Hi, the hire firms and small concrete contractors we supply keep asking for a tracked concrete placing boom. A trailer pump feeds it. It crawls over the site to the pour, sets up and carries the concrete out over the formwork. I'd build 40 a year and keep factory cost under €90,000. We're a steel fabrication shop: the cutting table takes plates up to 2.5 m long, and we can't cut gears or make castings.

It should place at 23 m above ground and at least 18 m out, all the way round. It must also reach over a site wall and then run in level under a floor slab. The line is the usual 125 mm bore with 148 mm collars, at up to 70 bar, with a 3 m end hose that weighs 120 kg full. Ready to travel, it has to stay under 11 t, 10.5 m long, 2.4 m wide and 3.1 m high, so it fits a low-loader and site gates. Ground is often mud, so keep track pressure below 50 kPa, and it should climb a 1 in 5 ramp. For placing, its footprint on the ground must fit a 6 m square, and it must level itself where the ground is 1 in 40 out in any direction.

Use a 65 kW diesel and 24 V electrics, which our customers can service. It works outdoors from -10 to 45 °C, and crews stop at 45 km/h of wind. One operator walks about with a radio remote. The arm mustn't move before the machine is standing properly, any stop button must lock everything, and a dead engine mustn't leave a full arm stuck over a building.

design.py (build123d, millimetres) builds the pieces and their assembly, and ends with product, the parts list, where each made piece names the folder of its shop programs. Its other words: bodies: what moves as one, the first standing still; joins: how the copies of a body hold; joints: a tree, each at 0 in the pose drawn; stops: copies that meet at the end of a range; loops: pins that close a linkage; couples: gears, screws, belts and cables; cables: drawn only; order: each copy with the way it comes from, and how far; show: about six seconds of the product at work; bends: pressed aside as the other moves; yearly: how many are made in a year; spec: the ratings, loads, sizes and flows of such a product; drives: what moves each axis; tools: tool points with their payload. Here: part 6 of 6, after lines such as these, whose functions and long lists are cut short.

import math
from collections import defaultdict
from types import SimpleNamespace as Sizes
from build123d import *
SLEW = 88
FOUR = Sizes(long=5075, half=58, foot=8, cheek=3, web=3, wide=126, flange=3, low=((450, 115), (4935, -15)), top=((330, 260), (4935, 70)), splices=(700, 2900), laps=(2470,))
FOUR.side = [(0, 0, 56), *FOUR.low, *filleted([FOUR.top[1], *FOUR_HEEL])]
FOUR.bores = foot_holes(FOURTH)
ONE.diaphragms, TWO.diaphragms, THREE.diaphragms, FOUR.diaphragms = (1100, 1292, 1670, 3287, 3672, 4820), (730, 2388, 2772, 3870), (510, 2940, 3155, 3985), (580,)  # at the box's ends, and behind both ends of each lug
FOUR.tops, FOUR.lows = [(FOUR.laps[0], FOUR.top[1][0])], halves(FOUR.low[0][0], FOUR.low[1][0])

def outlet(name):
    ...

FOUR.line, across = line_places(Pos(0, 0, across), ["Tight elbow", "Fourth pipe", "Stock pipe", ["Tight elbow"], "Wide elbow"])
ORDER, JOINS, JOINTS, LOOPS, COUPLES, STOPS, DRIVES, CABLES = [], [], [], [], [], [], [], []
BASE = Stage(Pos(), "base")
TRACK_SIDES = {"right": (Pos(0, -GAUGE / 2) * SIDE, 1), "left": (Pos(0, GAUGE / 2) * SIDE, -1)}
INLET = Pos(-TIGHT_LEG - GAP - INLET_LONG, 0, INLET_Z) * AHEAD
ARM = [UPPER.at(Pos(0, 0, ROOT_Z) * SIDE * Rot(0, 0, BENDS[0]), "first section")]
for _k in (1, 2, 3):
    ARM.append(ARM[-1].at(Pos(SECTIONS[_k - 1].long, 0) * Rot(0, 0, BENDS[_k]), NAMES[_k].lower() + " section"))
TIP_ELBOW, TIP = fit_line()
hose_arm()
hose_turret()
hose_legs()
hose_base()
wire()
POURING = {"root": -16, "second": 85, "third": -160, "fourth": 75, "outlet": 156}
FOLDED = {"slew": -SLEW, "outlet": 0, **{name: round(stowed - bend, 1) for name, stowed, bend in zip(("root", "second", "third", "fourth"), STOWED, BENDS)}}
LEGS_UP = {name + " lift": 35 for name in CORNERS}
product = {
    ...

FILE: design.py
    # Oil: the diesel (65 kW) turns the pump, up to 150 l/min or 320 bar. The arm valve bank feeds the slew motor and its brake and the four arm
    #   cylinders; through the rotary union the chassis valve bank feeds the four leg cylinders and the two travel motors with their brakes.
    #   The oil returns through the cooler and the filter; the case drains of pump and travel motors go straight to the tank.
    #   With the engine dead, the emergency pump feeds the same bank through its check valve, and folds the arm in 15 minutes on 30 Ah.
    # 24 V, battery 60 Ah and alternator 55 A, through the isolator: the starter (400 A for seconds) on 70 mm2, fused at 250 A, the emergency pump
    #   (115 A) on 35 mm2, fused at 150 A, and the stop relay board on 2.5 mm2, fused at 15 A in the isolator and at 10 A on the board.
    # 24 V fused at 2 A, 0.4 A: the safety relay, and the radio receiver, whose aerial stands on the cabinet and which talks to the controller over CAN.
    # 24 V switched, 6 A, through the board's two force-guided relays in series: the controller with the three keys on its inputs, and from it the coils of the
    #   arm valve bank (loom 2, 0.8 A each), the chassis module and its valve bank (loom 3, over the slip ring), and the engine's run solenoid, starter relay
    #   and senders and the emergency pump's contactor (loom 1).
    # Stop: each of the safety relay's two channels runs through the cabinet's button, the receiver (the operator's button, or a lost link), the
    #   chassis button and the tail's two edges (loom 1). If one opens, both relays drop: all spools centre, the dump valve opens, holding valves and spring brakes lock the axes, and
    #   engine and emergency pump stop. Only the reset button starts it again, and only if both relays' opening contacts have closed.
    # Mode key: at "local" two of its contacts bridge the receiver's, one in each channel, and a third makes the controller deaf to the radio. Both buttons
    #   stay in the chain. After a reset the key starts the engine, and the hand levers work the machine.
    # Interlock, on the chassis module's inputs: the selector valve feeds the arm only while all four lock pins are home in their working holes (position
    #   switches), the legs were set down under load (pressure switches) and the deck is level to 3 degrees; it feeds legs and tracks only while the arm
    #   lies on its rest.
    # Recovery key: after a trip, it passes the interlock for as long as a hand holds it, the selector opened to 15% of the flow: at "legs" to level the deck
    #   again, at "arm" to fold it. If the engine stands, it runs the emergency pump. If the controller fails, dump and selector valve have sealed hand overrides.
    # Tail key: held, two of its contacts bridge the edges, one in each channel, and the third tells the controller. After a reset the engine stays off, and the
    #   emergency pump slews the tail away from the edge that is pressed; each edge's closing contact tells which. With both pressed, or none, it stands.
    #   The receiver stays in the chain: if the radio's stop is pressed or its link is lost, the mode key must first be at "local".
    # No axis has an encoder.
    "cables": CABLES,
    "order": ORDER,
    "tools": [{"on": TIP_ELBOW, "at": TIP, "payload_kg": 120}],  # the 3 m end hose, full; the arm also carries 660 kg of concrete along its line
    "show": [
        {"move": {**POURING, "slew": 0}, "seconds": 2},  # reach out over the pour
        {"move": {**POURING, "slew": -SLEW}, "seconds": 1.5},  # sweep it
        {"move": {**FOLDED, "root": 0}, "seconds": 1.5},  # fold
        {"move": FOLDED, "seconds": 1.2},  # on to the rest
        {"move": {**FOLDED, **LEGS_UP}, "seconds": 0.8},
        {"move": {**FOLDED, **LEGS_UP, **{side + " track": 360 for side in TRACK_SIDES}}, "seconds": 0.8, "steady": True},
    ],
    "spec": {"grams": 9_500_000, "volts": 24, "watts": 65_000, "use": "vehicle, outdoor", "celsius": [-10, 45],
             "flows": [{"of": "concrete", "bar": 70, "in": BASE.at(INLET).point(0, 0, 20), "out": ARM[3].at(FOUR.line[-1][1] * outlet("Wide elbow")).point(0, 0, -20), "bore": 120}]},
}
